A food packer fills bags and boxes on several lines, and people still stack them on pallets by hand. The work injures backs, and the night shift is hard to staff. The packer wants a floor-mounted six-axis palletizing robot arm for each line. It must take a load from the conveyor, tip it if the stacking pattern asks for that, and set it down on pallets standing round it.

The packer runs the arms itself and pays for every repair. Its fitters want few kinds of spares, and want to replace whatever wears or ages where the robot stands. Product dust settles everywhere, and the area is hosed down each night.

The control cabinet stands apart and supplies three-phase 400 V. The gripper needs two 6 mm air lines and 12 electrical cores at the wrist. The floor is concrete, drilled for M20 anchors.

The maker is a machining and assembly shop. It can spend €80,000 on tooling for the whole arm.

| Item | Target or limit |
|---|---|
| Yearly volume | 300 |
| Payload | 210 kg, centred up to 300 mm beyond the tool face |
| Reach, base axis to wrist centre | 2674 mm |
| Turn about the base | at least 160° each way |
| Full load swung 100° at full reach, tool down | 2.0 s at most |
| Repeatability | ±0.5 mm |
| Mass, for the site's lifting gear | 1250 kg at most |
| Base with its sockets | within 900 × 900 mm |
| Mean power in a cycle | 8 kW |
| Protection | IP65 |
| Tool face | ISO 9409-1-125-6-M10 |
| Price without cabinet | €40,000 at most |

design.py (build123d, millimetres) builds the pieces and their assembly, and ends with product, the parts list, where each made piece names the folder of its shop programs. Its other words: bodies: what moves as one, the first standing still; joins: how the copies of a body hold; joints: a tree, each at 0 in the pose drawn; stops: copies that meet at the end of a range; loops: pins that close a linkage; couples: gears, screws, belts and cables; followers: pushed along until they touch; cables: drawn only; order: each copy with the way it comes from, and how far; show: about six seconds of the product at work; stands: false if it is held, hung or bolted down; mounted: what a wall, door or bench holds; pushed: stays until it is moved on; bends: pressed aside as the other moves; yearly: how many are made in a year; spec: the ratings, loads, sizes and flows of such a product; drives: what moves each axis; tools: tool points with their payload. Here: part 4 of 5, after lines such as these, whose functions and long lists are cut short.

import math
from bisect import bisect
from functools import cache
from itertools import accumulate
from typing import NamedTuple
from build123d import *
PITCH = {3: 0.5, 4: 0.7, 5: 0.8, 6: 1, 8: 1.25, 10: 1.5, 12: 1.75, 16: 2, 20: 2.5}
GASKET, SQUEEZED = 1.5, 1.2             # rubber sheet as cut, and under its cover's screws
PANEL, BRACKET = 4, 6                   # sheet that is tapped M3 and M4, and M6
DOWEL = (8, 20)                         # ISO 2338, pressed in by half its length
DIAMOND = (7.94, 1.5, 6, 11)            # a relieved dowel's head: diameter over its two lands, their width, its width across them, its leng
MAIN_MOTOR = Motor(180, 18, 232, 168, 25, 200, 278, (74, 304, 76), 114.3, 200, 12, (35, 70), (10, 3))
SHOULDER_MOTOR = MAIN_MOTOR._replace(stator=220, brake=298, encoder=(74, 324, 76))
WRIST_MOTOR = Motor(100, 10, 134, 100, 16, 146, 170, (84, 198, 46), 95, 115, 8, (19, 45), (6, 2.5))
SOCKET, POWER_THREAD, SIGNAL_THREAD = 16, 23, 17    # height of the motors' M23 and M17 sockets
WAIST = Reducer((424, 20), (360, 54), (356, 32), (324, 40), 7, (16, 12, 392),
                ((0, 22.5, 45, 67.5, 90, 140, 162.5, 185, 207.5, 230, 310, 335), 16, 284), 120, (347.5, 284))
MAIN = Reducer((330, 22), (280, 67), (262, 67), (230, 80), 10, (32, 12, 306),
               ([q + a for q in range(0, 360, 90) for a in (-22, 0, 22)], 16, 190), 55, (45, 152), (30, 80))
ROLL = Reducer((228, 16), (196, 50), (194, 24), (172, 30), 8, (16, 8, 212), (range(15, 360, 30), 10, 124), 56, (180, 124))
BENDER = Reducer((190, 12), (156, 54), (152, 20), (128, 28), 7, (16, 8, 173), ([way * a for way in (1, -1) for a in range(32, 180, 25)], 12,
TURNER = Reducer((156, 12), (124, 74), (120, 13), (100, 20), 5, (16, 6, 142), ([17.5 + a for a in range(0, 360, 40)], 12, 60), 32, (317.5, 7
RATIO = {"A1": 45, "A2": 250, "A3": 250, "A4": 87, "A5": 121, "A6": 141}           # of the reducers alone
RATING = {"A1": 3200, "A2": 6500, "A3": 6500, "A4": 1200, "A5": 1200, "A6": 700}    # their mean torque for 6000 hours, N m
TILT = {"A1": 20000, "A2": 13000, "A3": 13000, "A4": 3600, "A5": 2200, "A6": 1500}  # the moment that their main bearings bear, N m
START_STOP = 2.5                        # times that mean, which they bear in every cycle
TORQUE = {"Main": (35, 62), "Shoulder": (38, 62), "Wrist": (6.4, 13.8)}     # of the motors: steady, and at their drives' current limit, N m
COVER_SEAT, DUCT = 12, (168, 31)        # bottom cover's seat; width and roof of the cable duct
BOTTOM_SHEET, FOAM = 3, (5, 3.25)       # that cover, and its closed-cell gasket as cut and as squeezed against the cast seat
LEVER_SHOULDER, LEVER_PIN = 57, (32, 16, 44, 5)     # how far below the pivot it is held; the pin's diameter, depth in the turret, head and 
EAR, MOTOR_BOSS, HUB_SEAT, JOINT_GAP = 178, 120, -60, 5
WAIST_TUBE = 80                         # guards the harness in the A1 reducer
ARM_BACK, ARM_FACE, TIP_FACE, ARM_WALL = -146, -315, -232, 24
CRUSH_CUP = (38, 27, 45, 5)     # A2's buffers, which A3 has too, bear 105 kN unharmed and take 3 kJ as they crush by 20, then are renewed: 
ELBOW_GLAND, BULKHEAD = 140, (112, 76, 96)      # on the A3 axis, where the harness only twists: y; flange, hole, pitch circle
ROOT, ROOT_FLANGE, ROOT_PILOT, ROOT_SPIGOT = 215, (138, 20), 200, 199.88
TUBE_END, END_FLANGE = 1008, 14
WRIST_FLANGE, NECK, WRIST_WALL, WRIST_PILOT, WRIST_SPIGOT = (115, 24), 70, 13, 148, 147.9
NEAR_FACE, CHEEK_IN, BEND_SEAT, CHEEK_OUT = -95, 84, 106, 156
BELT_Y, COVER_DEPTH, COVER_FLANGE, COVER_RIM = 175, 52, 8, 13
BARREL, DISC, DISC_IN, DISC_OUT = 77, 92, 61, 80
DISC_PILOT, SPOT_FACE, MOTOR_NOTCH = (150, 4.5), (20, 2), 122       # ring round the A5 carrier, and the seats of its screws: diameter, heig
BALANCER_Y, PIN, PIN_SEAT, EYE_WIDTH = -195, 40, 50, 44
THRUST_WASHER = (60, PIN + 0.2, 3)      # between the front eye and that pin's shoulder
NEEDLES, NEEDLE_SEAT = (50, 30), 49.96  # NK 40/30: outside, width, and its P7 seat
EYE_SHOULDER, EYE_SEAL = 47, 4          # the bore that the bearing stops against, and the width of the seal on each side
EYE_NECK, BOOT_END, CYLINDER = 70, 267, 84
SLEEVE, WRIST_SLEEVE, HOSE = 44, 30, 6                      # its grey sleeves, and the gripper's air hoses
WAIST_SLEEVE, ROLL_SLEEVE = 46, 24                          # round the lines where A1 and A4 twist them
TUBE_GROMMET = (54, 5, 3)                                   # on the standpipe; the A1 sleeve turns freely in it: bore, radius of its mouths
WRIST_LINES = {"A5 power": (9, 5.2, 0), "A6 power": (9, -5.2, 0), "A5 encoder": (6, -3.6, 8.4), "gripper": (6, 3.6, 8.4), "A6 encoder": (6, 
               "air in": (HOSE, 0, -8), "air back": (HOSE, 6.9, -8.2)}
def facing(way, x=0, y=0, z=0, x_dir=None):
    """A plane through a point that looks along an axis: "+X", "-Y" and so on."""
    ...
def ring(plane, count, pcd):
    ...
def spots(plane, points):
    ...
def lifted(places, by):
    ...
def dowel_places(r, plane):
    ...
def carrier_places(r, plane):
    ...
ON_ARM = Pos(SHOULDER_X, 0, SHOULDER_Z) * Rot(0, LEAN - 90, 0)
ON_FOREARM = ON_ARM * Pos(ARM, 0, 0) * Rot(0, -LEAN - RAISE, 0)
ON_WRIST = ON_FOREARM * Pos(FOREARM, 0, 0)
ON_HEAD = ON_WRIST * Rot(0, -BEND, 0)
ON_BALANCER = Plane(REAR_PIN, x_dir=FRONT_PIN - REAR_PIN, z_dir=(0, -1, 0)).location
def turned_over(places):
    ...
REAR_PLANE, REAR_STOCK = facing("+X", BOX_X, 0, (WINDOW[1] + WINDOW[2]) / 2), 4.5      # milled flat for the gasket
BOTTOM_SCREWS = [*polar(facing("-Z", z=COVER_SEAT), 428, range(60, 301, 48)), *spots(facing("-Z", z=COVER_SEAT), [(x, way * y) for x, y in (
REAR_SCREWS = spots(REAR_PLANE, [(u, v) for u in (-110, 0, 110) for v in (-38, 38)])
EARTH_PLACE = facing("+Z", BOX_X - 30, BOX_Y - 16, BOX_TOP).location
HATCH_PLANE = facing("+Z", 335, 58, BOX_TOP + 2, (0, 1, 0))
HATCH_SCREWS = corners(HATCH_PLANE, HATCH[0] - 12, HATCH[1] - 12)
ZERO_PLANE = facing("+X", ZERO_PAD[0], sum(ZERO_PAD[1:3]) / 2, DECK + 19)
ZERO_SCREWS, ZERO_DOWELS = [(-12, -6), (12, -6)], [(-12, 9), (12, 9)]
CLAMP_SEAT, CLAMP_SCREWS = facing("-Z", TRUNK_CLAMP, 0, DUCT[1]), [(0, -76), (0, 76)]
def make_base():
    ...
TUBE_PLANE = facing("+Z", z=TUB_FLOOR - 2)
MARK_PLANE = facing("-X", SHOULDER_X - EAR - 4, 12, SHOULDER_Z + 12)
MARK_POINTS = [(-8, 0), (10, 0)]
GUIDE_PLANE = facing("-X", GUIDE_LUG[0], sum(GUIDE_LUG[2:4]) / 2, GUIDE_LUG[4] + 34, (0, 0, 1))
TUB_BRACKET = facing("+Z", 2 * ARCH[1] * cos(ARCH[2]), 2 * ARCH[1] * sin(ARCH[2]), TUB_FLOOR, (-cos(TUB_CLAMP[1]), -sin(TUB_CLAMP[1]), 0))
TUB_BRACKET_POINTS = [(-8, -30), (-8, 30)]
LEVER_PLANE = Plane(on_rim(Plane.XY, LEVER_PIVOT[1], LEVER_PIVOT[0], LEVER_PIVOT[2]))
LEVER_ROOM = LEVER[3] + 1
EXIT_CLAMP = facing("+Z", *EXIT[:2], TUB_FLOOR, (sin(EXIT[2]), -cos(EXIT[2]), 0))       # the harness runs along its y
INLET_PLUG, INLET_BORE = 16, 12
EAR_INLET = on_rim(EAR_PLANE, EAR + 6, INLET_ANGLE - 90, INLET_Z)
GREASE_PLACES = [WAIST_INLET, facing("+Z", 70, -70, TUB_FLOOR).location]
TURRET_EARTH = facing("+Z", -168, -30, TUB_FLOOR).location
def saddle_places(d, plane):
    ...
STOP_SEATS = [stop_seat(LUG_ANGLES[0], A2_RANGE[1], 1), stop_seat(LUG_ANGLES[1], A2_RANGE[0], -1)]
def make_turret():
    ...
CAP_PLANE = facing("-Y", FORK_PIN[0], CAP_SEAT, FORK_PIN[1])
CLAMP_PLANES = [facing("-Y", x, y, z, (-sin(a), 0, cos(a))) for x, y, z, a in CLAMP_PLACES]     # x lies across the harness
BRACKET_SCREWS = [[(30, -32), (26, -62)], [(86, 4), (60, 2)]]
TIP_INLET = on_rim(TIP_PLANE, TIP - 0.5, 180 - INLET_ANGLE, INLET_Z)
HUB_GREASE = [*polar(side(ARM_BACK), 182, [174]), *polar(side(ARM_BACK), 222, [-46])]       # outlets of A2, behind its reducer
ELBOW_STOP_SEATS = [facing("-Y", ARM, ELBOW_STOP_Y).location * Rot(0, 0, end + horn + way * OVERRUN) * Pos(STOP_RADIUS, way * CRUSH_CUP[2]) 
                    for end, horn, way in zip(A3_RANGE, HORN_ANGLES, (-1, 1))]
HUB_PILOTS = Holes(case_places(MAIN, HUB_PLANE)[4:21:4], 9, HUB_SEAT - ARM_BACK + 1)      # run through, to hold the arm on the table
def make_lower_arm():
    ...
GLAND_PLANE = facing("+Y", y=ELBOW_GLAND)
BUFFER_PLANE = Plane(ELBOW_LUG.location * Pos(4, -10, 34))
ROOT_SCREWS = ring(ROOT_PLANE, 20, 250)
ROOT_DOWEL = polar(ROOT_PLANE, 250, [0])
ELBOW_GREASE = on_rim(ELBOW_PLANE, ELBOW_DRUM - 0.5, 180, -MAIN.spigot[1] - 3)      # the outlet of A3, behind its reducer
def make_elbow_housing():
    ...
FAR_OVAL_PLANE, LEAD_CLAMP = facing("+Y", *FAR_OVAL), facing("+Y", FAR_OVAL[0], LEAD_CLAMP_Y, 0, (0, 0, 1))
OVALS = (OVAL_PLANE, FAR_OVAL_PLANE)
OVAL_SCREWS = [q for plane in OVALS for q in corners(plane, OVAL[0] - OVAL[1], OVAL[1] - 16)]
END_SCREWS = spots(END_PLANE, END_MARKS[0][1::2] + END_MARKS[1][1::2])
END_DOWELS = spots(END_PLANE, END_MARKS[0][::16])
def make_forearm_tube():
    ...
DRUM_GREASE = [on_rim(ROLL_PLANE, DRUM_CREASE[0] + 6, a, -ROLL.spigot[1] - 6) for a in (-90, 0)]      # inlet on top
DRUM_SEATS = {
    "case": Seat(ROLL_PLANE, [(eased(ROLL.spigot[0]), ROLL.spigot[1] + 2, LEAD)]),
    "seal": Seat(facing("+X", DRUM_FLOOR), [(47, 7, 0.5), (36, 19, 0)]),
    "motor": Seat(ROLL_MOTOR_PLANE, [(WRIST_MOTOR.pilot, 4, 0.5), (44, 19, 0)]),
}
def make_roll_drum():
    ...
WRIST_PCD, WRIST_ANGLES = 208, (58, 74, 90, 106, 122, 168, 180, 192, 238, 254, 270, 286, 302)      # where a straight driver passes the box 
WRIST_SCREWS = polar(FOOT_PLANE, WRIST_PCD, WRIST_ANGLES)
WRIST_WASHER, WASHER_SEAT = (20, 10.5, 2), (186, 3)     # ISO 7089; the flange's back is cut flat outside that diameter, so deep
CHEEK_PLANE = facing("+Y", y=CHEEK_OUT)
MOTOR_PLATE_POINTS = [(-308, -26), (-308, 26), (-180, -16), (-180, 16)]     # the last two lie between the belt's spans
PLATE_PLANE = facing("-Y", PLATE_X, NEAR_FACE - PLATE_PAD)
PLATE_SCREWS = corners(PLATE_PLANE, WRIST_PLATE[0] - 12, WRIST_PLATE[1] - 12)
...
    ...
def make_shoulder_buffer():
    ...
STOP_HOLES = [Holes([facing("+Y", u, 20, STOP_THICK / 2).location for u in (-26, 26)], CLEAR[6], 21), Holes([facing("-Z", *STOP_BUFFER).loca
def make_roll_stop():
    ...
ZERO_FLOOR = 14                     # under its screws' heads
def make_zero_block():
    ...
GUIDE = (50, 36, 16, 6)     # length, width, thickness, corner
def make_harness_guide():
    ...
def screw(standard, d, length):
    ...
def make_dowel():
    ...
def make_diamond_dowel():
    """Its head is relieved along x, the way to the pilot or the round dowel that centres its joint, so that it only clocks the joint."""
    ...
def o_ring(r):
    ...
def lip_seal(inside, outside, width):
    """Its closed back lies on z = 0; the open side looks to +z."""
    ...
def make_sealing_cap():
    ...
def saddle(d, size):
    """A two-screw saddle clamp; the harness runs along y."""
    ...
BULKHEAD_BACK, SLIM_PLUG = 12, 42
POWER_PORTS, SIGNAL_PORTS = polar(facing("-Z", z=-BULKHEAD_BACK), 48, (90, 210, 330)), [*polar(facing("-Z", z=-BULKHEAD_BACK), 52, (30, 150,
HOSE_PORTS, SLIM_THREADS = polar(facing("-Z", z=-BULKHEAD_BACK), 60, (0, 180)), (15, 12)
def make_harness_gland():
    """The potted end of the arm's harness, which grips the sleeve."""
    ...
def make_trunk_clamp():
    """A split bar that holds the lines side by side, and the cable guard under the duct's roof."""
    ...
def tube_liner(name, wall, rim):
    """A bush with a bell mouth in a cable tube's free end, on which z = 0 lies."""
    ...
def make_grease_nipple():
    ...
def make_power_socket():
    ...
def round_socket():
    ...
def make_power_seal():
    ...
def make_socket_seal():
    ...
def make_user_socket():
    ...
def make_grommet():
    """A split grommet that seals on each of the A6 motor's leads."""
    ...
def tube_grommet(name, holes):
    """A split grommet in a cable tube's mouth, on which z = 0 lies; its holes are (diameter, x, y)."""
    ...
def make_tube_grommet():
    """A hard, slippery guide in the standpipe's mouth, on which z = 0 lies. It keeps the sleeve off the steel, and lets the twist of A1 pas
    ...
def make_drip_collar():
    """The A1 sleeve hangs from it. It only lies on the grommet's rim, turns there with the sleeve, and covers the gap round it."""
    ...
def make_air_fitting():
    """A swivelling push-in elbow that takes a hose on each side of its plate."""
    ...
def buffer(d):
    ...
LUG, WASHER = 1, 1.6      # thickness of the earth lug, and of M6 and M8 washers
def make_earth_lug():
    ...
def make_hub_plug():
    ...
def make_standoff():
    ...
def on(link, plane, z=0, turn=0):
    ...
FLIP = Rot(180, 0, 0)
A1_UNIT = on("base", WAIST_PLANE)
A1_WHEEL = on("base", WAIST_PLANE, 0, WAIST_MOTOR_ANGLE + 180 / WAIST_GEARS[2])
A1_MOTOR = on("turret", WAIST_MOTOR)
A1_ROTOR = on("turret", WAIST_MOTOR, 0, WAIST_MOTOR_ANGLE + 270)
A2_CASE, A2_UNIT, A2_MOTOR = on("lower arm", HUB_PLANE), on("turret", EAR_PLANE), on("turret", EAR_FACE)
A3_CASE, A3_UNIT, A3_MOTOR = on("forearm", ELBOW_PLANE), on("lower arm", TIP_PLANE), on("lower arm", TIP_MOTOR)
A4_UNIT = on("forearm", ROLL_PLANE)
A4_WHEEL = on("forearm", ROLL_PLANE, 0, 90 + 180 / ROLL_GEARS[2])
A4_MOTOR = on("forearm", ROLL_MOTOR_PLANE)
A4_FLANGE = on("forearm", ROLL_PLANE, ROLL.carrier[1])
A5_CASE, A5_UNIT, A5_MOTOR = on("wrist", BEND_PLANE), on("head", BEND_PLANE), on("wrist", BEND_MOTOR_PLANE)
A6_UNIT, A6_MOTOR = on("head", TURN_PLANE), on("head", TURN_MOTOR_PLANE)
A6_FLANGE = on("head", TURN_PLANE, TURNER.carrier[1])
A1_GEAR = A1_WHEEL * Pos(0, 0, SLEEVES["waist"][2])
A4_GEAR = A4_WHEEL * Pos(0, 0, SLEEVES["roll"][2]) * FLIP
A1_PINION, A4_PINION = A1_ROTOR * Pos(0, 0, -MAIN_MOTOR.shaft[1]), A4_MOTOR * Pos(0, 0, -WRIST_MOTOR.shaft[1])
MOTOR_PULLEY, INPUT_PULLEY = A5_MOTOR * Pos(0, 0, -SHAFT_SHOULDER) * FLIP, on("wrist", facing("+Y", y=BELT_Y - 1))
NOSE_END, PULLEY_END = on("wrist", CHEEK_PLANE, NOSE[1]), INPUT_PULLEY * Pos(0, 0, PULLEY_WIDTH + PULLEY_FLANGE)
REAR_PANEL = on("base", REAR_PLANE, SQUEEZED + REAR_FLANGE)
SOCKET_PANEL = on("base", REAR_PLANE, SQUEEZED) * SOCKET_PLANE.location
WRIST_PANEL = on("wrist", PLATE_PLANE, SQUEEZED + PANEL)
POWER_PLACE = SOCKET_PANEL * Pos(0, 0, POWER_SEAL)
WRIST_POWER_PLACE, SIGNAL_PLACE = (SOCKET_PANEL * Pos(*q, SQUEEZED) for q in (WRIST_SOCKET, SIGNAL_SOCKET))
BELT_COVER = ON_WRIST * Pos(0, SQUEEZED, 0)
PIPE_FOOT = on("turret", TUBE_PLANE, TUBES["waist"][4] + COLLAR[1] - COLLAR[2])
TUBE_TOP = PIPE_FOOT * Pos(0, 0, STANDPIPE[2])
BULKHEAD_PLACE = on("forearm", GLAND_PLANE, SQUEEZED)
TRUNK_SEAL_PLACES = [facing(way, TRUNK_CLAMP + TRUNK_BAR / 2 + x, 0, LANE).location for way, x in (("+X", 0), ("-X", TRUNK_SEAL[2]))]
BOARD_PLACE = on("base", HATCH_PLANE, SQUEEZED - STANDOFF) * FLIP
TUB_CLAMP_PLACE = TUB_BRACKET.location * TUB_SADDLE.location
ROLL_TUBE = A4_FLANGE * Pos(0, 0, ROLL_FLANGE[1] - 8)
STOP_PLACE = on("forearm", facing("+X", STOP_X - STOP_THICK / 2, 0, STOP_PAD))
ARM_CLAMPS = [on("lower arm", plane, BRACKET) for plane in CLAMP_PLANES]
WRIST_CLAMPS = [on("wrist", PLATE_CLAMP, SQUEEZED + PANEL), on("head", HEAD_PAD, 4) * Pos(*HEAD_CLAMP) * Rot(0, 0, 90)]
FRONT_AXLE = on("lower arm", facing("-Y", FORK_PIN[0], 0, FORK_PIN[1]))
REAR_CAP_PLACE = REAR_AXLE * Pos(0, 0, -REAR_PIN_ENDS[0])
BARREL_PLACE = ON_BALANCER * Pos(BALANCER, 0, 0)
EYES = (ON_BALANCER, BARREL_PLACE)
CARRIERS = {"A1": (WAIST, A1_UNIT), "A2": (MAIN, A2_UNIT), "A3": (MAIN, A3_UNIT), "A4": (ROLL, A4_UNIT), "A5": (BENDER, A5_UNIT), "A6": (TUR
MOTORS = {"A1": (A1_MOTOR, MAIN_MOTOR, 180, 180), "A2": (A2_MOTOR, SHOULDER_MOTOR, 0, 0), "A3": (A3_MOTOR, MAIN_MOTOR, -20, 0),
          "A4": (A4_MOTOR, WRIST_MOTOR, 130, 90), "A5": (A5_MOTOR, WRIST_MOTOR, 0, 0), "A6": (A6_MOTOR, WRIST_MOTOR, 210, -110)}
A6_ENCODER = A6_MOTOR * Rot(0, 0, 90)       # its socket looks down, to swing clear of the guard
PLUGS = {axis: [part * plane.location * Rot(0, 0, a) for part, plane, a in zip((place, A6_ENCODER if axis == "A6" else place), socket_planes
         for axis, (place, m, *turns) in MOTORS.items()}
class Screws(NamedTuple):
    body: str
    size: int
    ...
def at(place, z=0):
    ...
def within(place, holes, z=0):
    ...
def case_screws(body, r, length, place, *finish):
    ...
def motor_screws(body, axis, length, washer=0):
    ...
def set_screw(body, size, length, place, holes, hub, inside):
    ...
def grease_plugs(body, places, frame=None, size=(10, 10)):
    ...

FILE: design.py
YELLOW, BLACK, ZINC = "#f7b816 paint", "#141414 paint", "zinc steel"
# Class 12.9 at the reducers and flanges. All screws and plugs go in with thread locker, which also seals the holes that are tapped through;
# the fixed metal faces of the grease rooms get liquid sealant.
SCREWS = {
    "A1 case screw": case_screws("base", WAIST, 45, A1_UNIT),
    "Bottom cover screw": Screws("base", 5, 12, lifted(BOTTOM_SCREWS, FOAM[1] + BOTTOM_SHEET), ZINC),
    "Connector plate screw": Screws("base", 5, 16, lifted(REAR_SCREWS, SQUEEZED + REAR_FLANGE), ZINC),
    "Hatch screw": Screws("base", 4, 12, lifted(HATCH_SCREWS, SQUEEZED + PANEL), ZINC),
    "Power socket screw": Screws("base", 4, 16, spots(at(POWER_PLACE, 4), POWER_SCREWS), ZINC),
    "Signal socket screw": Screws("base", 3, 12, spots(at(SOCKET_PANEL, SQUEEZED + 3), SIGNAL_SCREWS), ZINC),
    "Board screw": Screws("base", 3, 6, spots(at(BOARD_PLACE, BOARD[2]), BOARD_POINTS), ZINC),
    "Earth screw": Screws("base", 8, 12, lifted([EARTH_PLACE], WASHER), ZINC),
    "Turret earth screw": Screws("turret", 6, 10, lifted([TURRET_EARTH], LUG + WASHER), ZINC),
    "Trunk clamp screw": Screws("base", 4, 25, spots(CLAMP_SEAT.offset(GUARD_PLATE + 14), CLAMP_SCREWS), ZINC),
    "Zero block screw": Screws("turret", 6, 25, spots(ZERO_PLANE.offset(ZERO_FLOOR), ZERO_SCREWS)),
    "A1 carrier screw": Screws("turret", 16, 100, [q * FLIP for q in carrier_places(WAIST, at(A1_UNIT, WAIST_HEADS))]),
    "A1 tube screw": Screws("turret", 5, 12, within(on("turret", TUBE_PLANE), tube_holes("waist")[0].places)),
    "A1 motor screw": motor_screws("turret", "A1", 40),
    "A2 carrier screw": Screws("turret", 16, 50, carrier_places(MAIN, at(A2_MOTOR, -18))),
    "A2 motor screw": motor_screws("turret", "A2", 40),
    "Tub bracket screw": Screws("turret", 6, 16, spots(TUB_BRACKET.offset(BRACKET), TUB_BRACKET_POINTS), ZINC),
    "Tub clamp screw": Screws("turret", 6, 8, saddle_places(SLEEVE, at(TUB_CLAMP_PLACE, SADDLE_FOOT)), ZINC),
    "Stop pin screw": Screws("turret", 12, 65, [LEVER_PLANE.offset(LEVER_ROOM + LEVER_PIN[3]).location]),
    "Shoulder buffer screw": Screws("turret", 8, 20, lifted(STOP_SEATS, CRUSH_CUP[3])),
    "Exit clamp screw": Screws("turret", 6, 10, saddle_places(SLEEVE, EXIT_CLAMP.offset(SADDLE_FOOT)), ZINC),
    "Zero mark screw": Screws("turret", 5, 12, spots(MARK_PLANE.offset(4), MARK_POINTS)),
    "Guide screw": Screws("turret", 6, 20, spots(GUIDE_PLANE.offset(GUIDE[2] - 7), [(-12, 0), (12, 0)]), ZINC),
    "Rear cap screw": Screws("turret", REAR_CAP_SCREW, 20, within(REAR_CAP_PLACE, REAR_CAP_HOLES[0].places)),
    "Turret grease plug": grease_plugs("turret", GREASE_PLACES),
    "A2 inlet plug": grease_plugs("turret", [EAR_INLET], size=(INLET_PLUG, 12)),
    "A1 gear screw": Screws("A1 gear", 6, 25, within(A1_GEAR, wheel_holes("waist")[0].places)),
    "A1 pinion screw": set_screw("A1 rotor", 8, 8, A1_PINION, pinion_holes("waist"), PINIONS["waist"][4], MAIN_MOTOR.shaft[0]),
    "A2 case screw": case_screws("lower arm", MAIN, 45, A2_CASE),
    "A3 carrier screw": Screws("lower arm", 16, 50, carrier_places(MAIN, at(A3_MOTOR, -18))),
    "A3 motor screw": motor_screws("lower arm", "A3", 40),
    "Front cap screw": Screws("lower arm", 6, 20, within(on("lower arm", CAP_PLANE), FRONT_CAP_HOLES[0].places), standard="ISO10642"),
    "Bracket screw": Screws("lower arm", 6, 16, [q for place, points in zip(ARM_CLAMPS, BRACKET_SCREWS) for q in spots(at(place), points)]),
    "Arm clamp screw": Screws("lower arm", 6, 8, [q for place in ARM_CLAMPS for q in saddle_places(SLEEVE, at(place, SADDLE_FOOT))], ZINC),
    "Elbow stop screw with thread lock": Screws("lower arm", 8, 20, within(ON_ARM, ELBOW_STOP_SEATS, CRUSH_CUP[3])),
    "Arm grease plug": grease_plugs("lower arm", HUB_GREASE),
    "A3 inlet plug": grease_plugs("lower arm", [TIP_INLET], size=(INLET_PLUG, 12)),
    "A3 case screw": case_screws("forearm", MAIN, 45, A3_CASE, YELLOW),
    "Gland screw": Screws("forearm", 5, 16, ring(at(BULKHEAD_PLACE, 6), 4, BULKHEAD[2]), ZINC),
    "Elbow grease plug": grease_plugs("forearm", [ELBOW_GREASE]),
    "Forearm screw": Screws("forearm", 10, 40, within(ON_FOREARM, ROOT_SCREWS, ROOT_FLANGE[1]), YELLOW),
    "Drum screw": Screws("forearm", 8, 25, [q * FLIP for q in within(ON_FOREARM, END_SCREWS, -END_FLANGE)], YELLOW),
    "Oval cover screw": Screws("forearm", 5, 12, within(ON_FOREARM, OVAL_SCREWS, SQUEEZED + OVAL_SHEET)),
    "Lead clamp screw": Screws("forearm", 4, 10, saddle_places(ROLL_SLEEVE, at(on("forearm", LEAD_CLAMP, SADDLE_FOOT))), ZINC),
    "A4 motor screw": motor_screws("forearm", "A4", 25),
    "A4 case screw": case_screws("forearm", ROLL, 30, A4_UNIT, YELLOW),
    "Stop screw": Screws("forearm", 6, 30, within(STOP_PLACE, STOP_HOLES[0].places)),
    "Drum grease plug": grease_plugs("forearm", DRUM_GREASE),
    "A4 gear screw": Screws("A4 gear", 4, 16, within(A4_GEAR, wheel_holes("roll")[0].places)),
    "A4 pinion screw": set_screw("A4 rotor", 5, 6, A4_PINION, pinion_holes("roll"), PINIONS["roll"][4], WRIST_MOTOR.shaft[0]),
    "A4 carrier screw": Screws("wrist", 10, 30, within(A4_FLANGE, ROLL_FLANGE_HOLES[1].places)),
    "A4 tube screw": Screws("wrist", 4, 12, within(A4_FLANGE, ROLL_FLANGE_HOLES[2].places, TUBES["roll"][4])),
    "Wrist screw": Screws("wrist", 10, 45, within(ON_WRIST, WRIST_SCREWS, WRIST_FLANGE[1] + WRIST_WASHER[2]), YELLOW),
    "A5 case screw": case_screws("wrist", BENDER, 30, A5_CASE, YELLOW),
    "A5 motor screw": motor_screws("wrist", "A5", 20, WASHER),
    "Motor plate screw": Screws("wrist", 6, 20, spots(at(on("wrist", CHEEK_PLANE, 8)), MOTOR_PLATE_POINTS)),
    "Belt cover screw": Screws("wrist", 5, 20, within(BELT_COVER, COVER_HOLES[0].places), YELLOW),
    "Wrist plate screw": Screws("wrist", 4, 12, within(ON_WRIST, PLATE_SCREWS, SQUEEZED + PANEL)),
    "Hand cover screw": Screws("wrist", 4, 12, within(ON_WRIST, HAND_SCREWS, SQUEEZED + OVAL_SHEET), YELLOW),
    "Wrist clamp screw": Screws("wrist", 4, 16, saddle_places(WRIST_SLEEVE, at(WRIST_CLAMPS[0], SADDLE_FOOT)), ZINC),
    "Guard screw": Screws("wrist", 4, 12, spots(at(on("wrist", GUARD_PLANE, GUARD_SHEET)), GUARD_POINTS), ZINC),
    "Wrist grease plug": grease_plugs("wrist", WRIST_GREASE),
    "Motor pulley screw": set_screw("A5 rotor", 6, 10, MOTOR_PULLEY, pulley_holes(), PULLEYS["motor"][2], PULLEYS["motor"][1]),
    "Input pulley screw": Screws("A5 input", *END_SCREW, lifted([PULLEY_END], END_WASHER[1]), standard="ISO10642"),
    "A5 carrier screw": Screws("head", BENDER.carrier_screws[1], 35, carrier_places(BENDER, at(A5_UNIT, BEND_SEAT - DISC_IN - SPOT_FACE[1]))),
    "A6 case screw": case_screws("head", TURNER, 25, A6_UNIT, YELLOW),
    "A6 motor screw": motor_screws("head", "A6", 25),
    "Head bracket screw": Screws("head", 5, 12, spots(at(on("head", HEAD_PAD, 4)), HEAD_PAD_SCREWS), ZINC),
    "Head clamp screw": Screws("head", 4, 6, saddle_places(WRIST_SLEEVE, at(WRIST_CLAMPS[1], SADDLE_FOOT)), ZINC),
    "Head grease plug": grease_plugs("head", HEAD_GREASE),
    "Tool flange screw": Screws("flange", TURNER.carrier_screws[1], 30, within(A6_FLANGE, TOOL_HOLES[2].places)),
    "Flange grease plug": grease_plugs("flange", TOOL_GREASE, A6_FLANGE),
}


def screws(name):
    s = SCREWS[name]
    shape = screw(s.standard, s.size, s.length)
    return [place * shape for place in s.places]


def bearings(r, place):
    shape = reducer_bearing(r)
    return [place * Pos(0, 0, z) * shape for z in races(r)[0]]


def each(places, shape):
    return [place * shape for place in places]


if __name__ == "__main__":
    main_case, main_carrier, main_input = reducer_case(MAIN), reducer_carrier(MAIN), make_main_input()
    wrist_motors = (A4_MOTOR, A5_MOTOR, A6_MOTOR)
    assembly = Compound(children=[
        Location() * make_base(),  # Base
        on("base", facing("-Z", z=COVER_SEAT), FOAM[1] - FOAM[0]) * make_bottom_gasket(),  # Bottom gasket
        on("base", facing("-Z", z=COVER_SEAT), FOAM[1]) * make_bottom_cover(),  # Bottom cover
        CLAMP_SEAT.location * make_cable_guard(),  # Cable guard
        on("base", CLAMP_SEAT, GUARD_PLATE) * make_trunk_clamp(),  # Trunk clamp
        *each(TRUNK_SEAL_PLACES, make_trunk_seal()),  # Trunk seal
        EARTH_PLACE * plain_ring(16, 8.4, WASHER),  # Earth washer
        on("base", REAR_PLANE) * make_connector_gasket(),  # Connector gasket
        on("base", REAR_PLANE, SQUEEZED) * make_connector_plate(),  # Connector plate
        SOCKET_PANEL * make_power_seal(),  # Power socket seal
        *each(spots(at(SOCKET_PANEL), (SIGNAL_SOCKET, WRIST_SOCKET)), make_socket_seal()),  # Socket seal
        POWER_PLACE * make_power_socket(),  # Power socket
        SIGNAL_PLACE * round_socket(),  # Signal socket
        WRIST_POWER_PLACE * round_socket(),  # Wrist power socket
        on("base", HATCH_PLANE) * make_hatch_gasket(),  # Hatch gasket
        on("base", HATCH_PLANE, SQUEEZED) * make_battery_hatch(),  # Battery hatch
        *each(spots(at(BOARD_PLACE, -STANDOFF), BOARD_POINTS), make_standoff()),  # Standoff
        BOARD_PLACE * make_battery_board(),  # Battery board
        A1_UNIT * reducer_case(WAIST),  # A1 reducer case
        *bearings(WAIST, A1_UNIT),  # A1 main bearing
        A1_UNIT * Pos(0, 0, groove(WAIST)[2]) * o_ring(WAIST),  # A1 O ring
        A1_UNIT * reducer_carrier(WAIST),  # A1 reducer carrier
        A1_WHEEL * input_sleeve("waist"),  # A1 reducer input
        A1_GEAR * make_a1_centre_gear(),  # A1 centre gear
        A1_PINION * make_a1_pinion(),  # A1 pinion
        Location() * make_turret(),  # Turret
        on("turret", TUBE_PLANE) * make_a1_cable_tube(),  # A1 cable tube
        on("turret", TUBE_PLANE, -TUBES["waist"][2]) * tube_liner("waist", 3, 4),  # Tube liner
        PIPE_FOOT * make_standpipe(),  # Standpipe
        TUBE_TOP * make_tube_grommet(),  # Tube grommet
        TUBE_TOP * Pos(0, 0, TUBE_GROMMET[2]) * make_drip_collar(),  # Drip collar
        A1_UNIT * Pos(0, 0, 8 - WAIST.spigot[1]) * lip_seal(WAIST_TUBE, WAIST.input, 13),  # Waist seal
        TUB_BRACKET.location * make_tub_bracket(),  # Tub bracket
        on("turret", LEVER_PLANE, 0.5) * make_stop_lever(),  # Stop lever
        LEVER_PLANE.location * make_stop_pin(),  # Stop pin
        TURRET_EARTH * make_earth_lug(),  # Earth lug
        TURRET_EARTH * Pos(0, 0, LUG) * plain_ring(12, 6.4, WASHER),  # Lock washer
        on("turret", ZERO_PLANE) * make_zero_block(),  # Zero block
        on("turret", MARK_PLANE) * make_zero_mark(),  # Zero mark
        *each(STOP_SEATS + within(ON_ARM, ELBOW_STOP_SEATS), make_shoulder_buffer()),  # Shoulder buffer
        on("turret", GUIDE_PLANE) * make_harness_guide(),  # Harness guide
        *each((A1_MOTOR, A3_MOTOR), motor_stator(MAIN_MOTOR)),  # Main motor stator
        *each((A1_ROTOR, A3_MOTOR), motor_rotor(MAIN_MOTOR)),  # Main motor rotor
        A2_MOTOR * motor_stator(SHOULDER_MOTOR),  # Shoulder motor stator
        A2_MOTOR * motor_rotor(SHOULDER_MOTOR),  # Shoulder motor rotor
        *each((A1_MOTOR, A3_MOTOR), motor_brake(MAIN_MOTOR)),  # Main motor brake
        *each((A1_MOTOR, A3_MOTOR), motor_encoder(MAIN_MOTOR)),  # Main motor encoder
        A2_MOTOR * motor_brake(SHOULDER_MOTOR),  # Shoulder motor brake
        A2_MOTOR * motor_encoder(SHOULDER_MOTOR),  # Shoulder motor encoder
        *each(lifted((A1_MOTOR, A3_MOTOR), MAIN_MOTOR.encoder[1]), motor_cap()),  # Main motor cap
        A2_MOTOR * Pos(0, 0, SHOULDER_MOTOR.encoder[1]) * motor_cap(),  # Shoulder motor cap
        *each((A2_CASE, A3_CASE), main_case),  # Main reducer case
        *bearings(MAIN, A2_CASE) + bearings(MAIN, A3_CASE),  # Main bearing
        *each(lifted((A2_CASE, A3_CASE), groove(MAIN)[2]), o_ring(MAIN)),  # Main O ring
        *each((A2_UNIT, A3_UNIT), main_carrier),  # Main reducer carrier
        *each((A2_UNIT, A3_UNIT), main_input),  # Main reducer input
        *each(turned_over(lifted((A2_MOTOR, A3_MOTOR), -12)), lip_seal(MAIN.input, MAIN.input + 17, 8)),  # Input seal
        *each([q for r, unit in CARRIERS.values() for q in dowel_places(r, at(unit, r.carrier[1] - DOWEL[1] / 2))], make_diamond_dowel()),  # Carrier dowel
        ON_ARM * make_lower_arm(),  # Lower arm
        *each(turned_over(within(ON_ARM, HUB_PILOTS.places, ARM_BACK - HUB_SEAT)), make_hub_plug()),  # Hub plug
        on("lower arm", CLAMP_PLANES[0]) * make_lower_bracket(),  # Lower bracket
        on("lower arm", CLAMP_PLANES[1]) * make_upper_bracket(),  # Upper bracket
        *each((on("turret", EXIT_CLAMP), *ARM_CLAMPS, TUB_CLAMP_PLACE), saddle(SLEEVE, 6)),  # Harness clamp
        ON_BALANCER * make_balancer_rod(),  # Balancer rod

        BARREL_PLACE * make_balancer_barrel(),  # Balancer barrel
        ON_BALANCER * make_rear_eye(),  # Rear eye
        ON_BALANCER * make_boot(),  # Boot
        ON_BALANCER * Pos(EYE_NECK + 5, 0, 0) * Rot(210, 0, 0) * band_clamp(78),  # Rod band
        ON_BALANCER * Pos(BOOT_END - 8, 0, 0) * Rot(210, 0, 0) * band_clamp(CYLINDER),  # Barrel band
        *each(lifted(EYES, -NEEDLES[1] / 2), plain_ring(NEEDLES[0], PIN + 0.02, NEEDLES[1])),  # Needle bearing
        *each(lifted(EYES, EYE_WIDTH / 2 - EYE_SEAL - 0.5), lip_seal(PIN, NEEDLES[0], EYE_SEAL)),  # Eye seal
        *each(lifted(turned_over(EYES), EYE_WIDTH / 2 - EYE_SEAL - 0.5), lip_seal(PIN, EYE_SHOULDER, EYE_SEAL)),  # Shoulder seal
        *each((REAR_CAP_PLACE, FRONT_AXLE * Pos(0, 0, -FRONT_PIN_ENDS[0]) * FLIP), make_grease_nipple()),  # Grease nipple
        FRONT_AXLE * Pos(0, 0, FLOAT / 2 - ARM_BACK) * make_spacer(),  # Spacer
        FRONT_AXLE * Pos(0, 0, (FLOAT + EYE_WIDTH) / 2 - BALANCER_Y) * plain_ring(*THRUST_WASHER),  # Thrust washer
        FRONT_AXLE * Pos(0, 0, -FRONT_PIN_ENDS[0]) * make_front_pin(),  # Front pin
        on("lower arm", CAP_PLANE) * make_front_cap(),  # Front cap
        REAR_CAP_PLACE * FLIP * make_rear_pin(),  # Rear pin
        REAR_CAP_PLACE * make_rear_cap(),  # Rear cap
        ON_FOREARM * make_elbow_housing(),  # Elbow housing
        on("forearm", GLAND_PLANE) * make_elbow_gasket(),  # Elbow gasket
        BULKHEAD_PLACE * make_harness_gland(),  # Harness gland
        *each(within(BULKHEAD_PLACE, POWER_PORTS), straight_plug(SLIM_THREADS[0], SLIM_PLUG)),  # Slim power plug
        *each(within(BULKHEAD_PLACE, SIGNAL_PORTS), straight_plug(SLIM_THREADS[1], SLIM_PLUG)),  # Slim signal plug
        on("forearm", BUFFER_PLANE) * buffer(24),  # Elbow buffer
        STOP_PLACE * STOP_HOLES[1].places[0] * buffer(24),  # Buffer
        ON_FOREARM * make_forearm_tube(),  # Forearm tube
        *each([on("forearm", plane) for plane in OVALS], make_oval_gasket()),  # Oval gasket
        *each([on("forearm", plane, SQUEEZED) for plane in OVALS], make_oval_cover()),  # Oval cover
        on("forearm", LEAD_CLAMP) * saddle(ROLL_SLEEVE, 4),  # Lead clamp
        *each(within(ON_FOREARM, END_DOWELS[:1], -9) + within(ON_FOREARM, ROOT_DOWEL, -10) + within(A4_FLANGE, ROLL_FLANGE_HOLES[4].places, -10), make_dowel()),  # Dowel
        on("turret", ZERO_PLANE, -DOWEL[1] / 2) * Pos(*ZERO_DOWELS[0]) * make_dowel(),  # Zero dowel
        *each(within(ON_FOREARM, END_DOWELS[1:], -9) + spots(ZERO_PLANE.offset(-DOWEL[1] / 2), ZERO_DOWELS[1:]), make_diamond_dowel()),  # Diamond dowel
        ON_FOREARM * make_roll_drum(),  # Roll drum
        STOP_PLACE * make_roll_stop(),  # Roll stop
        on("forearm", DRUM_SEATS["seal"].plane, -7) * lip_seal(TUBES["roll"][0], 47, 7),  # Tube seal
        *each(wrist_motors, motor_stator(WRIST_MOTOR)),  # Wrist motor stator
        *each(wrist_motors, motor_rotor(WRIST_MOTOR)),  # Wrist motor rotor
        *each(wrist_motors, motor_brake(WRIST_MOTOR)),  # Wrist motor brake
        *each((A4_MOTOR, A5_MOTOR, A6_ENCODER), motor_encoder(WRIST_MOTOR)),  # Wrist motor encoder
        A4_PINION * make_a4_pinion(),  # A4 pinion
        A4_GEAR * make_a4_centre_gear(),  # A4 centre gear
        A4_UNIT * reducer_case(ROLL),  # A4 reducer case
        *bearings(ROLL, A4_UNIT),  # A4 main bearing
        A4_UNIT * Pos(0, 0, groove(ROLL)[2]) * o_ring(ROLL),  # A4 O ring
        A4_UNIT * reducer_carrier(ROLL),  # A4 reducer carrier
        A4_WHEEL * input_sleeve("roll"),  # A4 reducer input
        A4_FLANGE * make_roll_flange(),  # Roll flange
        ROLL_TUBE * make_a4_cable_tube(),  # A4 cable tube
        ROLL_TUBE * Pos(0, 0, -TUBES["roll"][2]) * tube_liner("roll", 1.8, 2),  # Roll liner
        ROLL_TUBE * Pos(0, 0, TUBES["roll"][4]) * tube_grommet("roll", WRIST_LINES.values()),  # Roll grommet
        ON_WRIST * make_wrist_body(),  # Wrist body
        A5_CASE * reducer_case(BENDER),  # A5 reducer case
        *bearings(BENDER, A5_CASE),  # A5 main bearing
        A5_CASE * Pos(0, 0, groove(BENDER)[2]) * o_ring(BENDER),  # A5 O ring
        A5_UNIT * reducer_carrier(BENDER),  # A5 reducer carrier
        A5_CASE * make_bend_input(),  # A5 reducer input
        NOSE_END * Pos(0, 0, -12) * plain_ring(42, 27.5, 12),  # Input bearing outer
        NOSE_END * Pos(0, 0, -12) * plain_ring(27, 20, 12),  # Input bearing inner
        NOSE_END * Pos(0, 0, -13) * FLIP * lip_seal(BENDER.input, 37, 7),  # Belt side seal
        NOSE_END * plain_ring(*SHIM),  # Shim
        PULLEY_END * make_end_washer(),  # End washer
        *each(within(ON_WRIST, WRIST_SCREWS, WRIST_FLANGE[1]), plain_ring(*WRIST_WASHER)),  # Wrist washer
        A5_CASE * Pos(KEY_SEAT, 0, INPUT_END + 0.5) * make_pulley_key(),  # Pulley key
        on("wrist", CHEEK_PLANE) * make_motor_plate(),  # Motor plate
        *each(lifted(SCREWS["A5 motor screw"].places, -WASHER), plain_ring(16, 8.4, WASHER)),  # Motor washer
        MOTOR_PULLEY * make_motor_pulley(),  # Motor pulley
        INPUT_PULLEY * make_input_pulley(),  # Input pulley
        on("wrist", facing("+Y", y=BELT_Y)) * make_belt(),  # Belt
        on("wrist", CHEEK_PLANE) * make_belt_gasket(),  # Belt gasket
        BELT_COVER * make_belt_cover(),  # Belt cover
        on("wrist", PLATE_PLANE) * make_wrist_gasket(),  # Wrist gasket
        on("wrist", PLATE_PLANE, SQUEEZED) * make_wrist_plate(),  # Wrist plate
        on("wrist", HAND_PLANE) * make_hand_gasket(),  # Hand gasket
        on("wrist", HAND_PLANE, SQUEEZED) * make_hand_cover(),  # Hand cover
        WRIST_PANEL * Pos(*USER_SOCKET) * make_user_socket(),  # User socket
        WRIST_PANEL * make_grommet(),  # Grommet
        *each(spots(at(WRIST_PANEL), AIR_PORTS) + [q * Rot(0, 0, 90) for q in spots(at(REAR_PANEL), AIR_INLETS)], make_air_fitting()),  # Air fitting
        on("wrist", GUARD_PLANE) * make_wrist_guard(),  # Wrist guard
        *each(WRIST_CLAMPS, saddle(WRIST_SLEEVE, 4)),  # Wrist clamp
        ON_HEAD * make_head(),  # Head
        on("head", HEAD_PAD) * make_head_bracket(),  # Head bracket
        A6_UNIT * reducer_case(TURNER),  # A6 reducer case
        *bearings(TURNER, A6_UNIT),  # A6 main bearing
        A6_UNIT * Pos(0, 0, groove(TURNER)[2]) * o_ring(TURNER),  # A6 O ring
        A6_UNIT * reducer_carrier(TURNER),  # A6 reducer carrier
        A6_UNIT * Rot(0, 0, 180) * make_turn_input(),  # A6 reducer input
        A6_FLANGE * make_tool_flange(),  # Tool flange
        A6_FLANGE * Pos(0, 0, TOOL_THICK - TOOL_RECESS - 1 - SEALING_CAP[1]) * make_sealing_cap(),  # Sealing cap
        *each([PLUGS[a][0] for a in ("A1", "A2", "A3")], angle_plug(POWER_THREAD)),  # Power plug
        *each([PLUGS[a][1] for a in ("A1", "A2", "A3")], angle_plug(SIGNAL_THREAD)),  # Encoder plug
        *each([PLUGS[a][0] for a in ("A4", "A6")], angle_plug(POWER_THREAD)),  # Wrist power plug
        *each([PLUGS[a][1] for a in ("A4", "A6")], angle_plug(SIGNAL_THREAD)),  # Wrist encoder plug
        PLUGS["A5"][0] * straight_plug(POWER_THREAD),  # Straight power plug
        PLUGS["A5"][1] * straight_plug(SIGNAL_THREAD),  # Straight encoder plug
        *screws("A1 case screw"),  # A1 case screw
        *screws("Bottom cover screw"),  # Bottom cover screw
        *screws("Connector plate screw"),  # Connector plate screw
        *screws("Hatch screw"),  # Hatch screw
        *screws("Power socket screw"),  # Power socket screw
        *screws("Signal socket screw"),  # Signal socket screw
        *screws("Board screw"),  # Board screw
        *screws("Earth screw"),  # Earth screw
        *screws("Turret earth screw"),  # Turret earth screw
        *screws("Zero block screw"),  # Zero block screw
        *screws("Trunk clamp screw"),  # Trunk clamp screw
        *screws("A1 carrier screw"),  # A1 carrier screw
        *screws("A1 tube screw"),  # A1 tube screw
        *screws("A1 motor screw"),  # A1 motor screw
        *screws("A2 carrier screw"),  # A2 carrier screw
        *screws("A2 motor screw"),  # A2 motor screw
        *screws("Tub bracket screw"),  # Tub bracket screw
        *screws("Tub clamp screw"),  # Tub clamp screw
        *screws("Stop pin screw"),  # Stop pin screw
        *screws("Shoulder buffer screw"),  # Shoulder buffer screw
        *screws("Exit clamp screw"),  # Exit clamp screw
        *screws("Zero mark screw"),  # Zero mark screw
        *screws("Guide screw"),  # Guide screw
        *screws("Rear cap screw"),  # Rear cap screw
        *screws("Turret grease plug"),  # Turret grease plug
        *screws("A2 inlet plug"),  # A2 inlet plug
        *screws("A1 gear screw"),  # A1 gear screw
        *screws("A1 pinion screw"),  # A1 pinion screw
        *screws("A2 case screw"),  # A2 case screw
        *screws("A3 carrier screw"),  # A3 carrier screw
        *screws("A3 motor screw"),  # A3 motor screw
        *screws("Front cap screw"),  # Front cap screw
        *screws("Bracket screw"),  # Bracket screw
        *screws("Arm clamp screw"),  # Arm clamp screw
        *screws("Elbow stop screw with thread lock"),  # Elbow stop screw with thread lock
        *screws("Arm grease plug"),  # Arm grease plug
        *screws("A3 inlet plug"),  # A3 inlet plug
        *screws("A3 case screw"),  # A3 case screw
        *screws("Gland screw"),  # Gland screw
        *screws("Elbow grease plug"),  # Elbow grease plug
        *screws("Forearm screw"),  # Forearm screw
        *screws("Drum screw"),  # Drum screw
        *screws("Oval cover screw"),  # Oval cover screw
        *screws("Lead clamp screw"),  # Lead clamp screw
        *screws("A4 motor screw"),  # A4 motor screw
        *screws("A4 case screw"),  # A4 case screw
        *screws("Stop screw"),  # Stop screw
        *screws("Drum grease plug"),  # Drum grease plug
        *screws("A4 gear screw"),  # A4 gear screw
        *screws("A4 pinion screw"),  # A4 pinion screw
        *screws("A4 carrier screw"),  # A4 carrier screw
        *screws("A4 tube screw"),  # A4 tube screw
        *screws("Wrist screw"),  # Wrist screw
        *screws("A5 case screw"),  # A5 case screw
        *screws("A5 motor screw"),  # A5 motor screw
        *screws("Motor plate screw"),  # Motor plate screw
        *screws("Belt cover screw"),  # Belt cover screw
        *screws("Wrist plate screw"),  # Wrist plate screw
        *screws("Hand cover screw"),  # Hand cover screw
        *screws("Wrist clamp screw"),  # Wrist clamp screw
        *screws("Guard screw"),  # Guard screw
        *screws("Wrist grease plug"),  # Wrist grease plug
        *screws("Motor pulley screw"),  # Motor pulley screw
        *screws("Input pulley screw"),  # Input pulley screw
        *screws("A5 carrier screw"),  # A5 carrier screw
        *screws("A6 case screw"),  # A6 case screw
        *screws("A6 motor screw"),  # A6 motor screw
        *screws("Head bracket screw"),  # Head bracket screw
        *screws("Head clamp screw"),  # Head clamp screw
        *screws("Head grease plug"),  # Head grease plug
        *screws("Tool flange screw"),  # Tool flange screw
        *screws("Flange grease plug"),  # Flange grease plug
    ])


# ---- The product ----
def copies(name, *numbers):
    return [f"{name}-{k}" for k in numbers or (range(1, len(SCREWS[name].places) + 1) if name in SCREWS else [1])]


def ones(*names):
    return [name if name[-1].isdigit() and "-" in name else name + "-1" for name in names]


def point(place, x=0, y=0, z=0):
    return [round(v, 3) for v in (place * Pos(x, y, z)).position]


def heading(place, x=0, y=0, z=1):
    return [round(v, 6) for v in ((place * Pos(x, y, z)).position - place.position).normalized()]


def made(folder, material, finish, **more):
    return {"folder": folder, "material": material, "finish": finish, **more}


def bought(name, grams, finish="steel", material="steel", **more):
    return {"bought": name, "grams": grams, "finish": finish, "material": material, **more}


def threads(places, d, length, pitch=None, male=False):
    return [{"male": male, "d": d, "pitch": pitch or PITCH[d], "from": point(q), "to": point(q, z=length if male else -length)} for q in places]


def motor_pieces(kind, m, kilowatts, speeds, grams):
    name = (f"AC servo motor {kilowatts} kW 400 V, {TORQUE[kind][0]} N m at {speeds[0]} rpm, {TORQUE[kind][1]} N m peak, {speeds[1]} rpm at most, IP67, "
            "with thermal protector, 24 V brake and 17-bit absolute encoder")
    power, signal = (plane.location for plane in socket_planes(m))
    cap = {} if m is WRIST_MOTOR else {f"{kind} motor cap": bought(name, 3, "yellow plastic", "PA6")}
    return {f"{kind} motor stator": bought(name, grams[0], BLACK, threads=threads([power], POWER_THREAD, SOCKET - 4, 1, True)),
            f"{kind} motor rotor": bought(name, grams[1]), f"{kind} motor brake": bought(name, grams[2], BLACK),
            f"{kind} motor encoder": bought(name, grams[3], BLACK, threads=threads([signal], SIGNAL_THREAD, SOCKET - 4, 1, True)), **cap}


def reducer_pieces(kind, r, grams, finish, sleeve=None):
    axis = "A2" if r is MAIN else kind
    name = f"{'hollow ' * bool(sleeve)}cycloidal reducer {RATIO[axis]}:1, {RATING[axis]} N m mean, {START_STOP * RATING[axis]:g} N m at start and stop, {TILT[axis]} N m tilt"
    tapped_carrier = [] if r is WAIST else threads(carrier_places(r, Plane.XY.offset(r.carrier[1])), r.carrier_screws[1], carrier_depth(r))
    tapped_input = threads(sleeve_places(sleeve), SLEEVES[sleeve][4], 3 * SLEEVES[sleeve][4]) if sleeve else []
    tapped_input += threads([facing("-Z", z=INPUT_END).location], *END_SCREW) * (r is BENDER)
    inner, cord, _ = groove(r)
    return {f"{kind} reducer case": bought(name, grams[0], finish), f"{kind} reducer carrier": bought(name, grams[1], threads=tapped_carrier),
            f"{kind} reducer input": bought(name, grams[2], threads=tapped_input),
            "Main bearing" if r is MAIN else f"{kind} main bearing": bought(name, grams[3]),
            f"{kind} O ring": {"bought": f"ORING {inner:g}x{cord}", "material": "rubber FKM", "finish": "black rubber"}}


def plug_piece(name, thread, grams, finish):
    return bought(name, grams, finish, "brass", threads=threads([FLIP], thread, SOCKET - 3, 1))


MOTOR_COPY = {"A1": ("Main", 1), "A2": ("Shoulder", 1), "A3": ("Main", 2), "A4": ("Wrist", 1), "A5": ("Wrist", 2), "A6": ("Wrist", 3)}


def motor_unit(axis):
    """The parts of a motor, its rotor last; the large ones have a cap over their shaft's end."""
    kind, k = MOTOR_COPY[axis]
    return [f"{kind} motor {part}-{k}" for part in ("stator", "brake", "encoder", *["cap"] * (kind != "Wrist"), "rotor")]


def reducer_unit(axis):
    """Case, both main bearings, O-ring, carrier and input gear of a reducer."""
    if axis in ("A2", "A3"):
        k = int(axis[1]) - 1
        return [f"Main reducer case-{k}", *copies("Main bearing", 2 * k - 1, 2 * k), f"Main O ring-{k}", f"Main reducer carrier-{k}", f"Main reducer input-{k}"]
    return ones(f"{axis} reducer case", f"{axis} main bearing-1", f"{axis} main bearing-2", f"{axis} O ring", f"{axis} reducer carrier", f"{axis} reducer input")


M = {axis: motor_unit(axis) for axis in MOTORS}
R = {axis: reducer_unit(axis) for axis in MOTORS}
P = {"A1": ones("Power plug-1", "Encoder plug-1"), "A2": ones("Power plug-2", "Encoder plug-2"), "A3": ones("Power plug-3", "Encoder plug-3"),
     "A4": ones("Wrist power plug", "Wrist encoder plug"), "A5": ones("Straight power plug", "Straight encoder plug"), "A6": ones("Wrist power plug-2", "Wrist encoder plug-2")}
SOCKET_SEALS = ones("Power socket seal", "Socket seal-1", "Socket seal-2")
TRUNK_SEALS = copies("Trunk seal", 1, 2)
MOTOR_WASHERS = copies("Motor washer", 1, 2, 3, 4)
HUB_PLUGS = copies("Hub plug", *range(1, len(HUB_PILOTS.places) + 1))
WRIST_WASHERS = copies("Wrist washer", *range(1, len(WRIST_ANGLES) + 1))
SLIM_PLUGS = copies("Slim power plug", 1, 2, 3) + copies("Slim signal plug", 1, 2, 3, 4)
CARRIER_DOWEL = dict(zip(CARRIERS, copies("Carrier dowel", 1, 2, 3, 4, 5, 6)))
ZERO_PAIR, DRUM_PAIR = ones("Zero dowel", "Diamond dowel-2"), ones("Dowel", "Diamond dowel")       # a round dowel and a relieved one
IRON, STEEL, SHEET, GEAR_STEEL = "ductile iron", "alloy steel 42CrMo4", "mild steel S235", "case-hardening steel 16MnCr5"
DIAMOND_NAME = f"diamond dowel pin {DOWEL[0]} p6 x {DOWEL[1]}, {DIAMOND[0]} over its lands, hardened and ground"
CYLINDER_NAME = "nitrogen balancer cylinder, rod 50, pushing 23.5 to 31.5 kN over its stroke of 185"

PIECES = {
    "Base": made("base", IRON, YELLOW), "Turret": made("turret", IRON, YELLOW), "Lower arm": made("lower_arm", IRON, YELLOW),
    "Elbow housing": made("elbow_housing", IRON, YELLOW), "Forearm tube": made("forearm_tube", IRON, YELLOW), "Roll drum": made("roll_drum", IRON, YELLOW),
    "Wrist body": made("wrist_body", "aluminium A356", YELLOW),     # A356-T6, treated by the foundry
    "Belt cover": made("belt_cover", "aluminium A356", YELLOW), "Head": made("head", IRON, YELLOW),
    "Rear eye": made("rear_eye", IRON, YELLOW), "Roll flange": made("roll_flange", "steel C45", YELLOW), "Tool flange": made("tool_flange", STEEL, "blackened steel"),
    "A1 centre gear": made("a1_centre_gear", GEAR_STEEL, "steel"), "A1 pinion": made("a1_pinion", GEAR_STEEL, "steel"),
    "A4 centre gear": made("a4_centre_gear", GEAR_STEEL, "steel"), "A4 pinion": made("a4_pinion", GEAR_STEEL, "steel"),
    "A1 cable tube": made("a1_cable_tube", "steel C45", "blackened steel"), "A4 cable tube": made("a4_cable_tube", "steel C45", "blackened steel"),
    "Motor pulley": made("motor_pulley", "steel C45", "blackened steel"), "Input pulley": made("input_pulley", "steel C45", "blackened steel"),
    "Front pin": made("front_pin", GEAR_STEEL, "steel"), "Rear pin": made("rear_pin", GEAR_STEEL, "steel"), "Spacer": made("spacer", "steel C45", "blackened steel"),
    "Front cap": made("front_cap", "steel C45", "blackened steel"), "Rear cap": made("rear_cap", "steel C45", "blackened steel"),
    "Zero block": made("zero_block", "steel C45", YELLOW), "Roll stop": made("roll_stop", "steel C45", "blackened steel"), "Harness guide": made("harness_guide", "steel C45", "blackened steel"),
    "Bottom cover": made("bottom_cover", SHEET, ZINC), "Connector plate": made("connector_plate", "aluminium 6061-T6", BLACK), "Zero mark": made("zero_mark", "stainless steel 304", "stainless steel"),
    "Lower bracket": made("lower_bracket", SHEET, BLACK), "Upper bracket": made("upper_bracket", SHEET, BLACK), "Head bracket": made("head_bracket", SHEET, BLACK),
    "Oval cover": made("oval_cover", "aluminium 5052-H32", YELLOW), "Motor plate": made("motor_plate", SHEET, ZINC), "Wrist plate": made("wrist_plate", SHEET, BLACK),
    "Wrist guard": made("wrist_guard", "structural steel S355", "#8a8a88 paint"), "Battery board": made("battery_board", "FR4", "green"),
    "Connector gasket": made("connector_gasket", "rubber NBR", "black rubber"), "Oval gasket": made("oval_gasket", "rubber NBR", "black rubber"),
    "Wrist gasket": made("wrist_gasket", "rubber NBR", "black rubber"), "Belt gasket": made("belt_gasket", "rubber NBR", "black rubber"),
    "Bottom gasket": made("bottom_gasket", "foam", "black rubber"),     # closed-cell EPDM
    "Elbow gasket": made("elbow_gasket", "rubber NBR", "black rubber"), "Standpipe": made("standpipe", SHEET, ZINC),
    "Battery hatch": made("battery_hatch", SHEET, YELLOW), "Hatch gasket": made("hatch_gasket", "rubber NBR", "black rubber"),
    "Hand cover": made("hand_cover", "aluminium 5052-H32", YELLOW), "Hand gasket": made("hand_gasket", "rubber NBR", "black rubber"),
    "Cable guard": made("cable_guard", SHEET, ZINC), "Tub bracket": made("tub_bracket", SHEET, ZINC),
    "Stop lever": made("stop_lever", "structural steel S355", ZINC), "Stop pin": made("stop_pin", STEEL, "blackened steel"),
    "Shoulder buffer": made("shoulder_buffer", "aluminium 5052-H32", "aluminium"),
    "Trunk seal": made("trunk_seal", "foam", "black rubber"),       # closed-cell EPDM
    **motor_pieces("Main", MAIN_MOTOR, 5.5, (1500, 4000), (19000, 8000, 6000, 500)),
    **motor_pieces("Shoulder", SHOULDER_MOTOR, 6, (1500, 4000), (21000, 8900, 6000, 500)),
    **motor_pieces("Wrist", WRIST_MOTOR, 2, (3000, 5000), (4400, 1700, 1100, 300)),
    **reducer_pieces("A1", WAIST, (29000, 44000, 3500, 1100), "steel", "waist"),
    **reducer_pieces("Main", MAIN, (23500, 39000, 2900, 1600), BLACK),
    **reducer_pieces("A4", ROLL, (6300, 11000, 900, 750), YELLOW, "roll"),
    **reducer_pieces("A5", BENDER, (4800, 7000, 450, 450), YELLOW),
    **reducer_pieces("A6", TURNER, (3700, 4600, 750, 180), YELLOW),
    "Power plug": plug_piece("M23 angled power plug, 8 pole, 30 A", POWER_THREAD, 130, "nickel"), "Encoder plug": plug_piece("M17 angled signal plug, 9 pole", SIGNAL_THREAD, 70, "nickel"),
    "Wrist power plug": plug_piece("M23 angled power plug, 8 pole, 20 A", POWER_THREAD, 110, BLACK), "Wrist encoder plug": plug_piece("M17 angled signal plug, 9 pole, black", SIGNAL_THREAD, 60, BLACK),
    "Straight power plug": plug_piece("M23 power plug, 8 pole, 20 A", POWER_THREAD, 80, "nickel"), "Straight encoder plug": plug_piece("M17 signal plug, 9 pole", SIGNAL_THREAD, 40, "nickel"),
    "Slim power plug": plug_piece("M15 power plug, 6 pole, 14 A 630 V", SLIM_THREADS[0], 35, "nickel"), "Slim signal plug": plug_piece("M12 signal plug, 12 pole", SLIM_THREADS[1], 20, "nickel"),
    "Power socket": bought("Han 10 B bulkhead socket with one side lever, three modules of 3 power and 4 signal poles, 40 A 690 V", 260, "#9a9c9e paint", "aluminium"), "Signal socket": bought("round flange socket 31, 37 pole, IP67", 60, "nickel", "brass"),
    "Power socket seal": bought("flange seal for Han 10 B", 5, "black rubber", "rubber NBR"), "Socket seal": bought("flange seal for a round socket 31", 1, "black rubber", "rubber NBR"),
    "Wrist power socket": bought("round flange socket 31, 19 pole, 13 A 500 V, IP67", 60, "nickel", "brass"),
    "User socket": bought("snap-in panel socket 20, 12 pole", 25, "nickel", "PA6"),
    "Standoff": bought("hexagon standoff M3 x 10, male and female", 2, "brass", "brass", threads=threads([FLIP], 3, PANEL, male=True) + threads([Pos(0, 0, STANDOFF)], 3, 6)),
    "Air fitting": bought("push-in bulkhead elbow M10 x 1 for 6 mm hose, with sealing ring", 18, "nickel", "brass", threads=threads([FLIP], AIR_THREAD[0], 6, AIR_THREAD[1], True)),
    "Buffer": bought("rubber buffer 24 x 18 with M6 stud", 16, "black rubber", "rubber NR", threads=threads([FLIP], 6, 10, male=True)),
    "Elbow buffer": bought("polyurethane buffer 24 x 18 with M6 stud", 16, "#d08a3c rubber", "rubber PU", threads=threads([FLIP], 6, 10, male=True)),
    "Tube liner": bought("conduit bush 70 with bell mouth", 18, "black plastic", "PA6"), "Trunk clamp": bought("strain relief bar 164 for sixteen lines side by side", 45, "black plastic", "PA6"),
    "Roll liner": bought("slit conduit bush 30 with bell mouth", 4, "black plastic", "PA6"), "Roll grommet": bought("split cable grommet 30, for two leads of 9 and five of 6", 10, "black rubber", "rubber NBR"),
    "Lead clamp": bought("saddle clamp 24", 18, "stainless steel", "stainless steel"), "Thrust washer": bought("bronze thrust washer 40 x 60 x 3", 40, "bronze", "phosphor bronze"),
    "Eye seal": bought("lip seal 40 x 50 x 4", 5, "black rubber", "rubber NBR"), "Shoulder seal": bought("lip seal 40 x 47 x 4", 4, "black rubber", "rubber NBR"),
    "Grease nipple": bought("grease nipple DIN 71412 M8 x 1", 4, ZINC, threads=threads([FLIP], NIPPLE[0], NIPPLE[2], NIPPLE[1], True)),
    "Belt side seal": bought("lip seal 25 x 37 x 7", 7, "black rubber", "rubber FKM"), "End washer": bought("countersunk shaft end washer 28 x 4 for M6", 16, "blackened steel"),
    "Shim": bought("support washer 20 x 27 x 2", 4), "Wrist washer": {"bought": "ISO7089 M10", "finish": YELLOW},       # 300 HV
    "Drip collar": bought("split pipe collar 46 x 82", 14, "black plastic", "HDPE"),
    "Tube grommet": bought("slit conduit bush 70, bore 54, with two bell mouths", 35, "black plastic", "PA6"), "Sealing cap": bought("sealing cap 25 x 7", 4, "black rubber", "rubber NBR"),
    "Waist seal": bought("lip seal 80 x 120 x 13", 95, "black rubber", "rubber FKM"), "Motor washer": {"bought": "ISO7089 M8", "finish": ZINC},
    "Earth washer": {"bought": "ISO7089 M8", "finish": ZINC}, "Lock washer": bought("serrated lock washer M6", 1, ZINC), "Earth lug": bought("ring lug M6, 6 mm2", 3, "tin", "copper"),
    "Hub plug": bought("rubber blanking plug 9", 1, YELLOW, "rubber NBR"),
    "Grommet": bought("split sealing grommet 24, for leads of 9 and 6, IP65", 4, "black rubber", "rubber NBR"),
    "Harness gland": bought("potted harness bulkhead for sleeve 44, with three M15 and four M12 sockets and two hose couplings, IP67", 320, "black plastic", "PA6",
                            threads=[t for d, ports in zip(SLIM_THREADS, (POWER_PORTS, SIGNAL_PORTS)) for t in threads(ports, d, SOCKET - 4, 1, True)]),
    "Harness clamp": bought("saddle clamp 44", 35, "stainless steel", "stainless steel"), "Wrist clamp": bought("saddle clamp 30", 22, "stainless steel", "stainless steel"),
    "Input seal": bought("lip seal 55 x 72 x 8", 22, "black rubber", "rubber FKM"), "Tube seal": bought("lip seal 35 x 47 x 7", 9, "black rubber", "rubber FKM"),
    "Input bearing outer": {"bought": "BEARING 6004"}, "Input bearing inner": {"bought": "BEARING 6004"},       # 2RS
    "Pulley key": bought("parallel key ISO 773 6 x 6 x 10", 3), "Belt": bought("toothed belt HTD 760-8M-20", 85, "black rubber", "rubber CR"),
    "Dowel": {"bought": "ISO2338 8x20"}, "Zero dowel": {"bought": "ISO2338 8x20"}, "Carrier dowel": bought(DIAMOND_NAME, 6), "Diamond dowel": bought(DIAMOND_NAME, 6),
    "Balancer barrel": bought(CYLINDER_NAME, 9000, BLACK), "Balancer rod": bought(CYLINDER_NAME, 3400, "chrome", threads=threads([facing("-X", EYE_NECK).location], ROD_THREAD[0], 25, ROD_THREAD[1], True)),
    "Boot": bought("rubber bellows 70 x 195", 260, "black rubber", "rubber CR"), "Needle bearing": bought("needle roller bearing NK 40/30", 125),
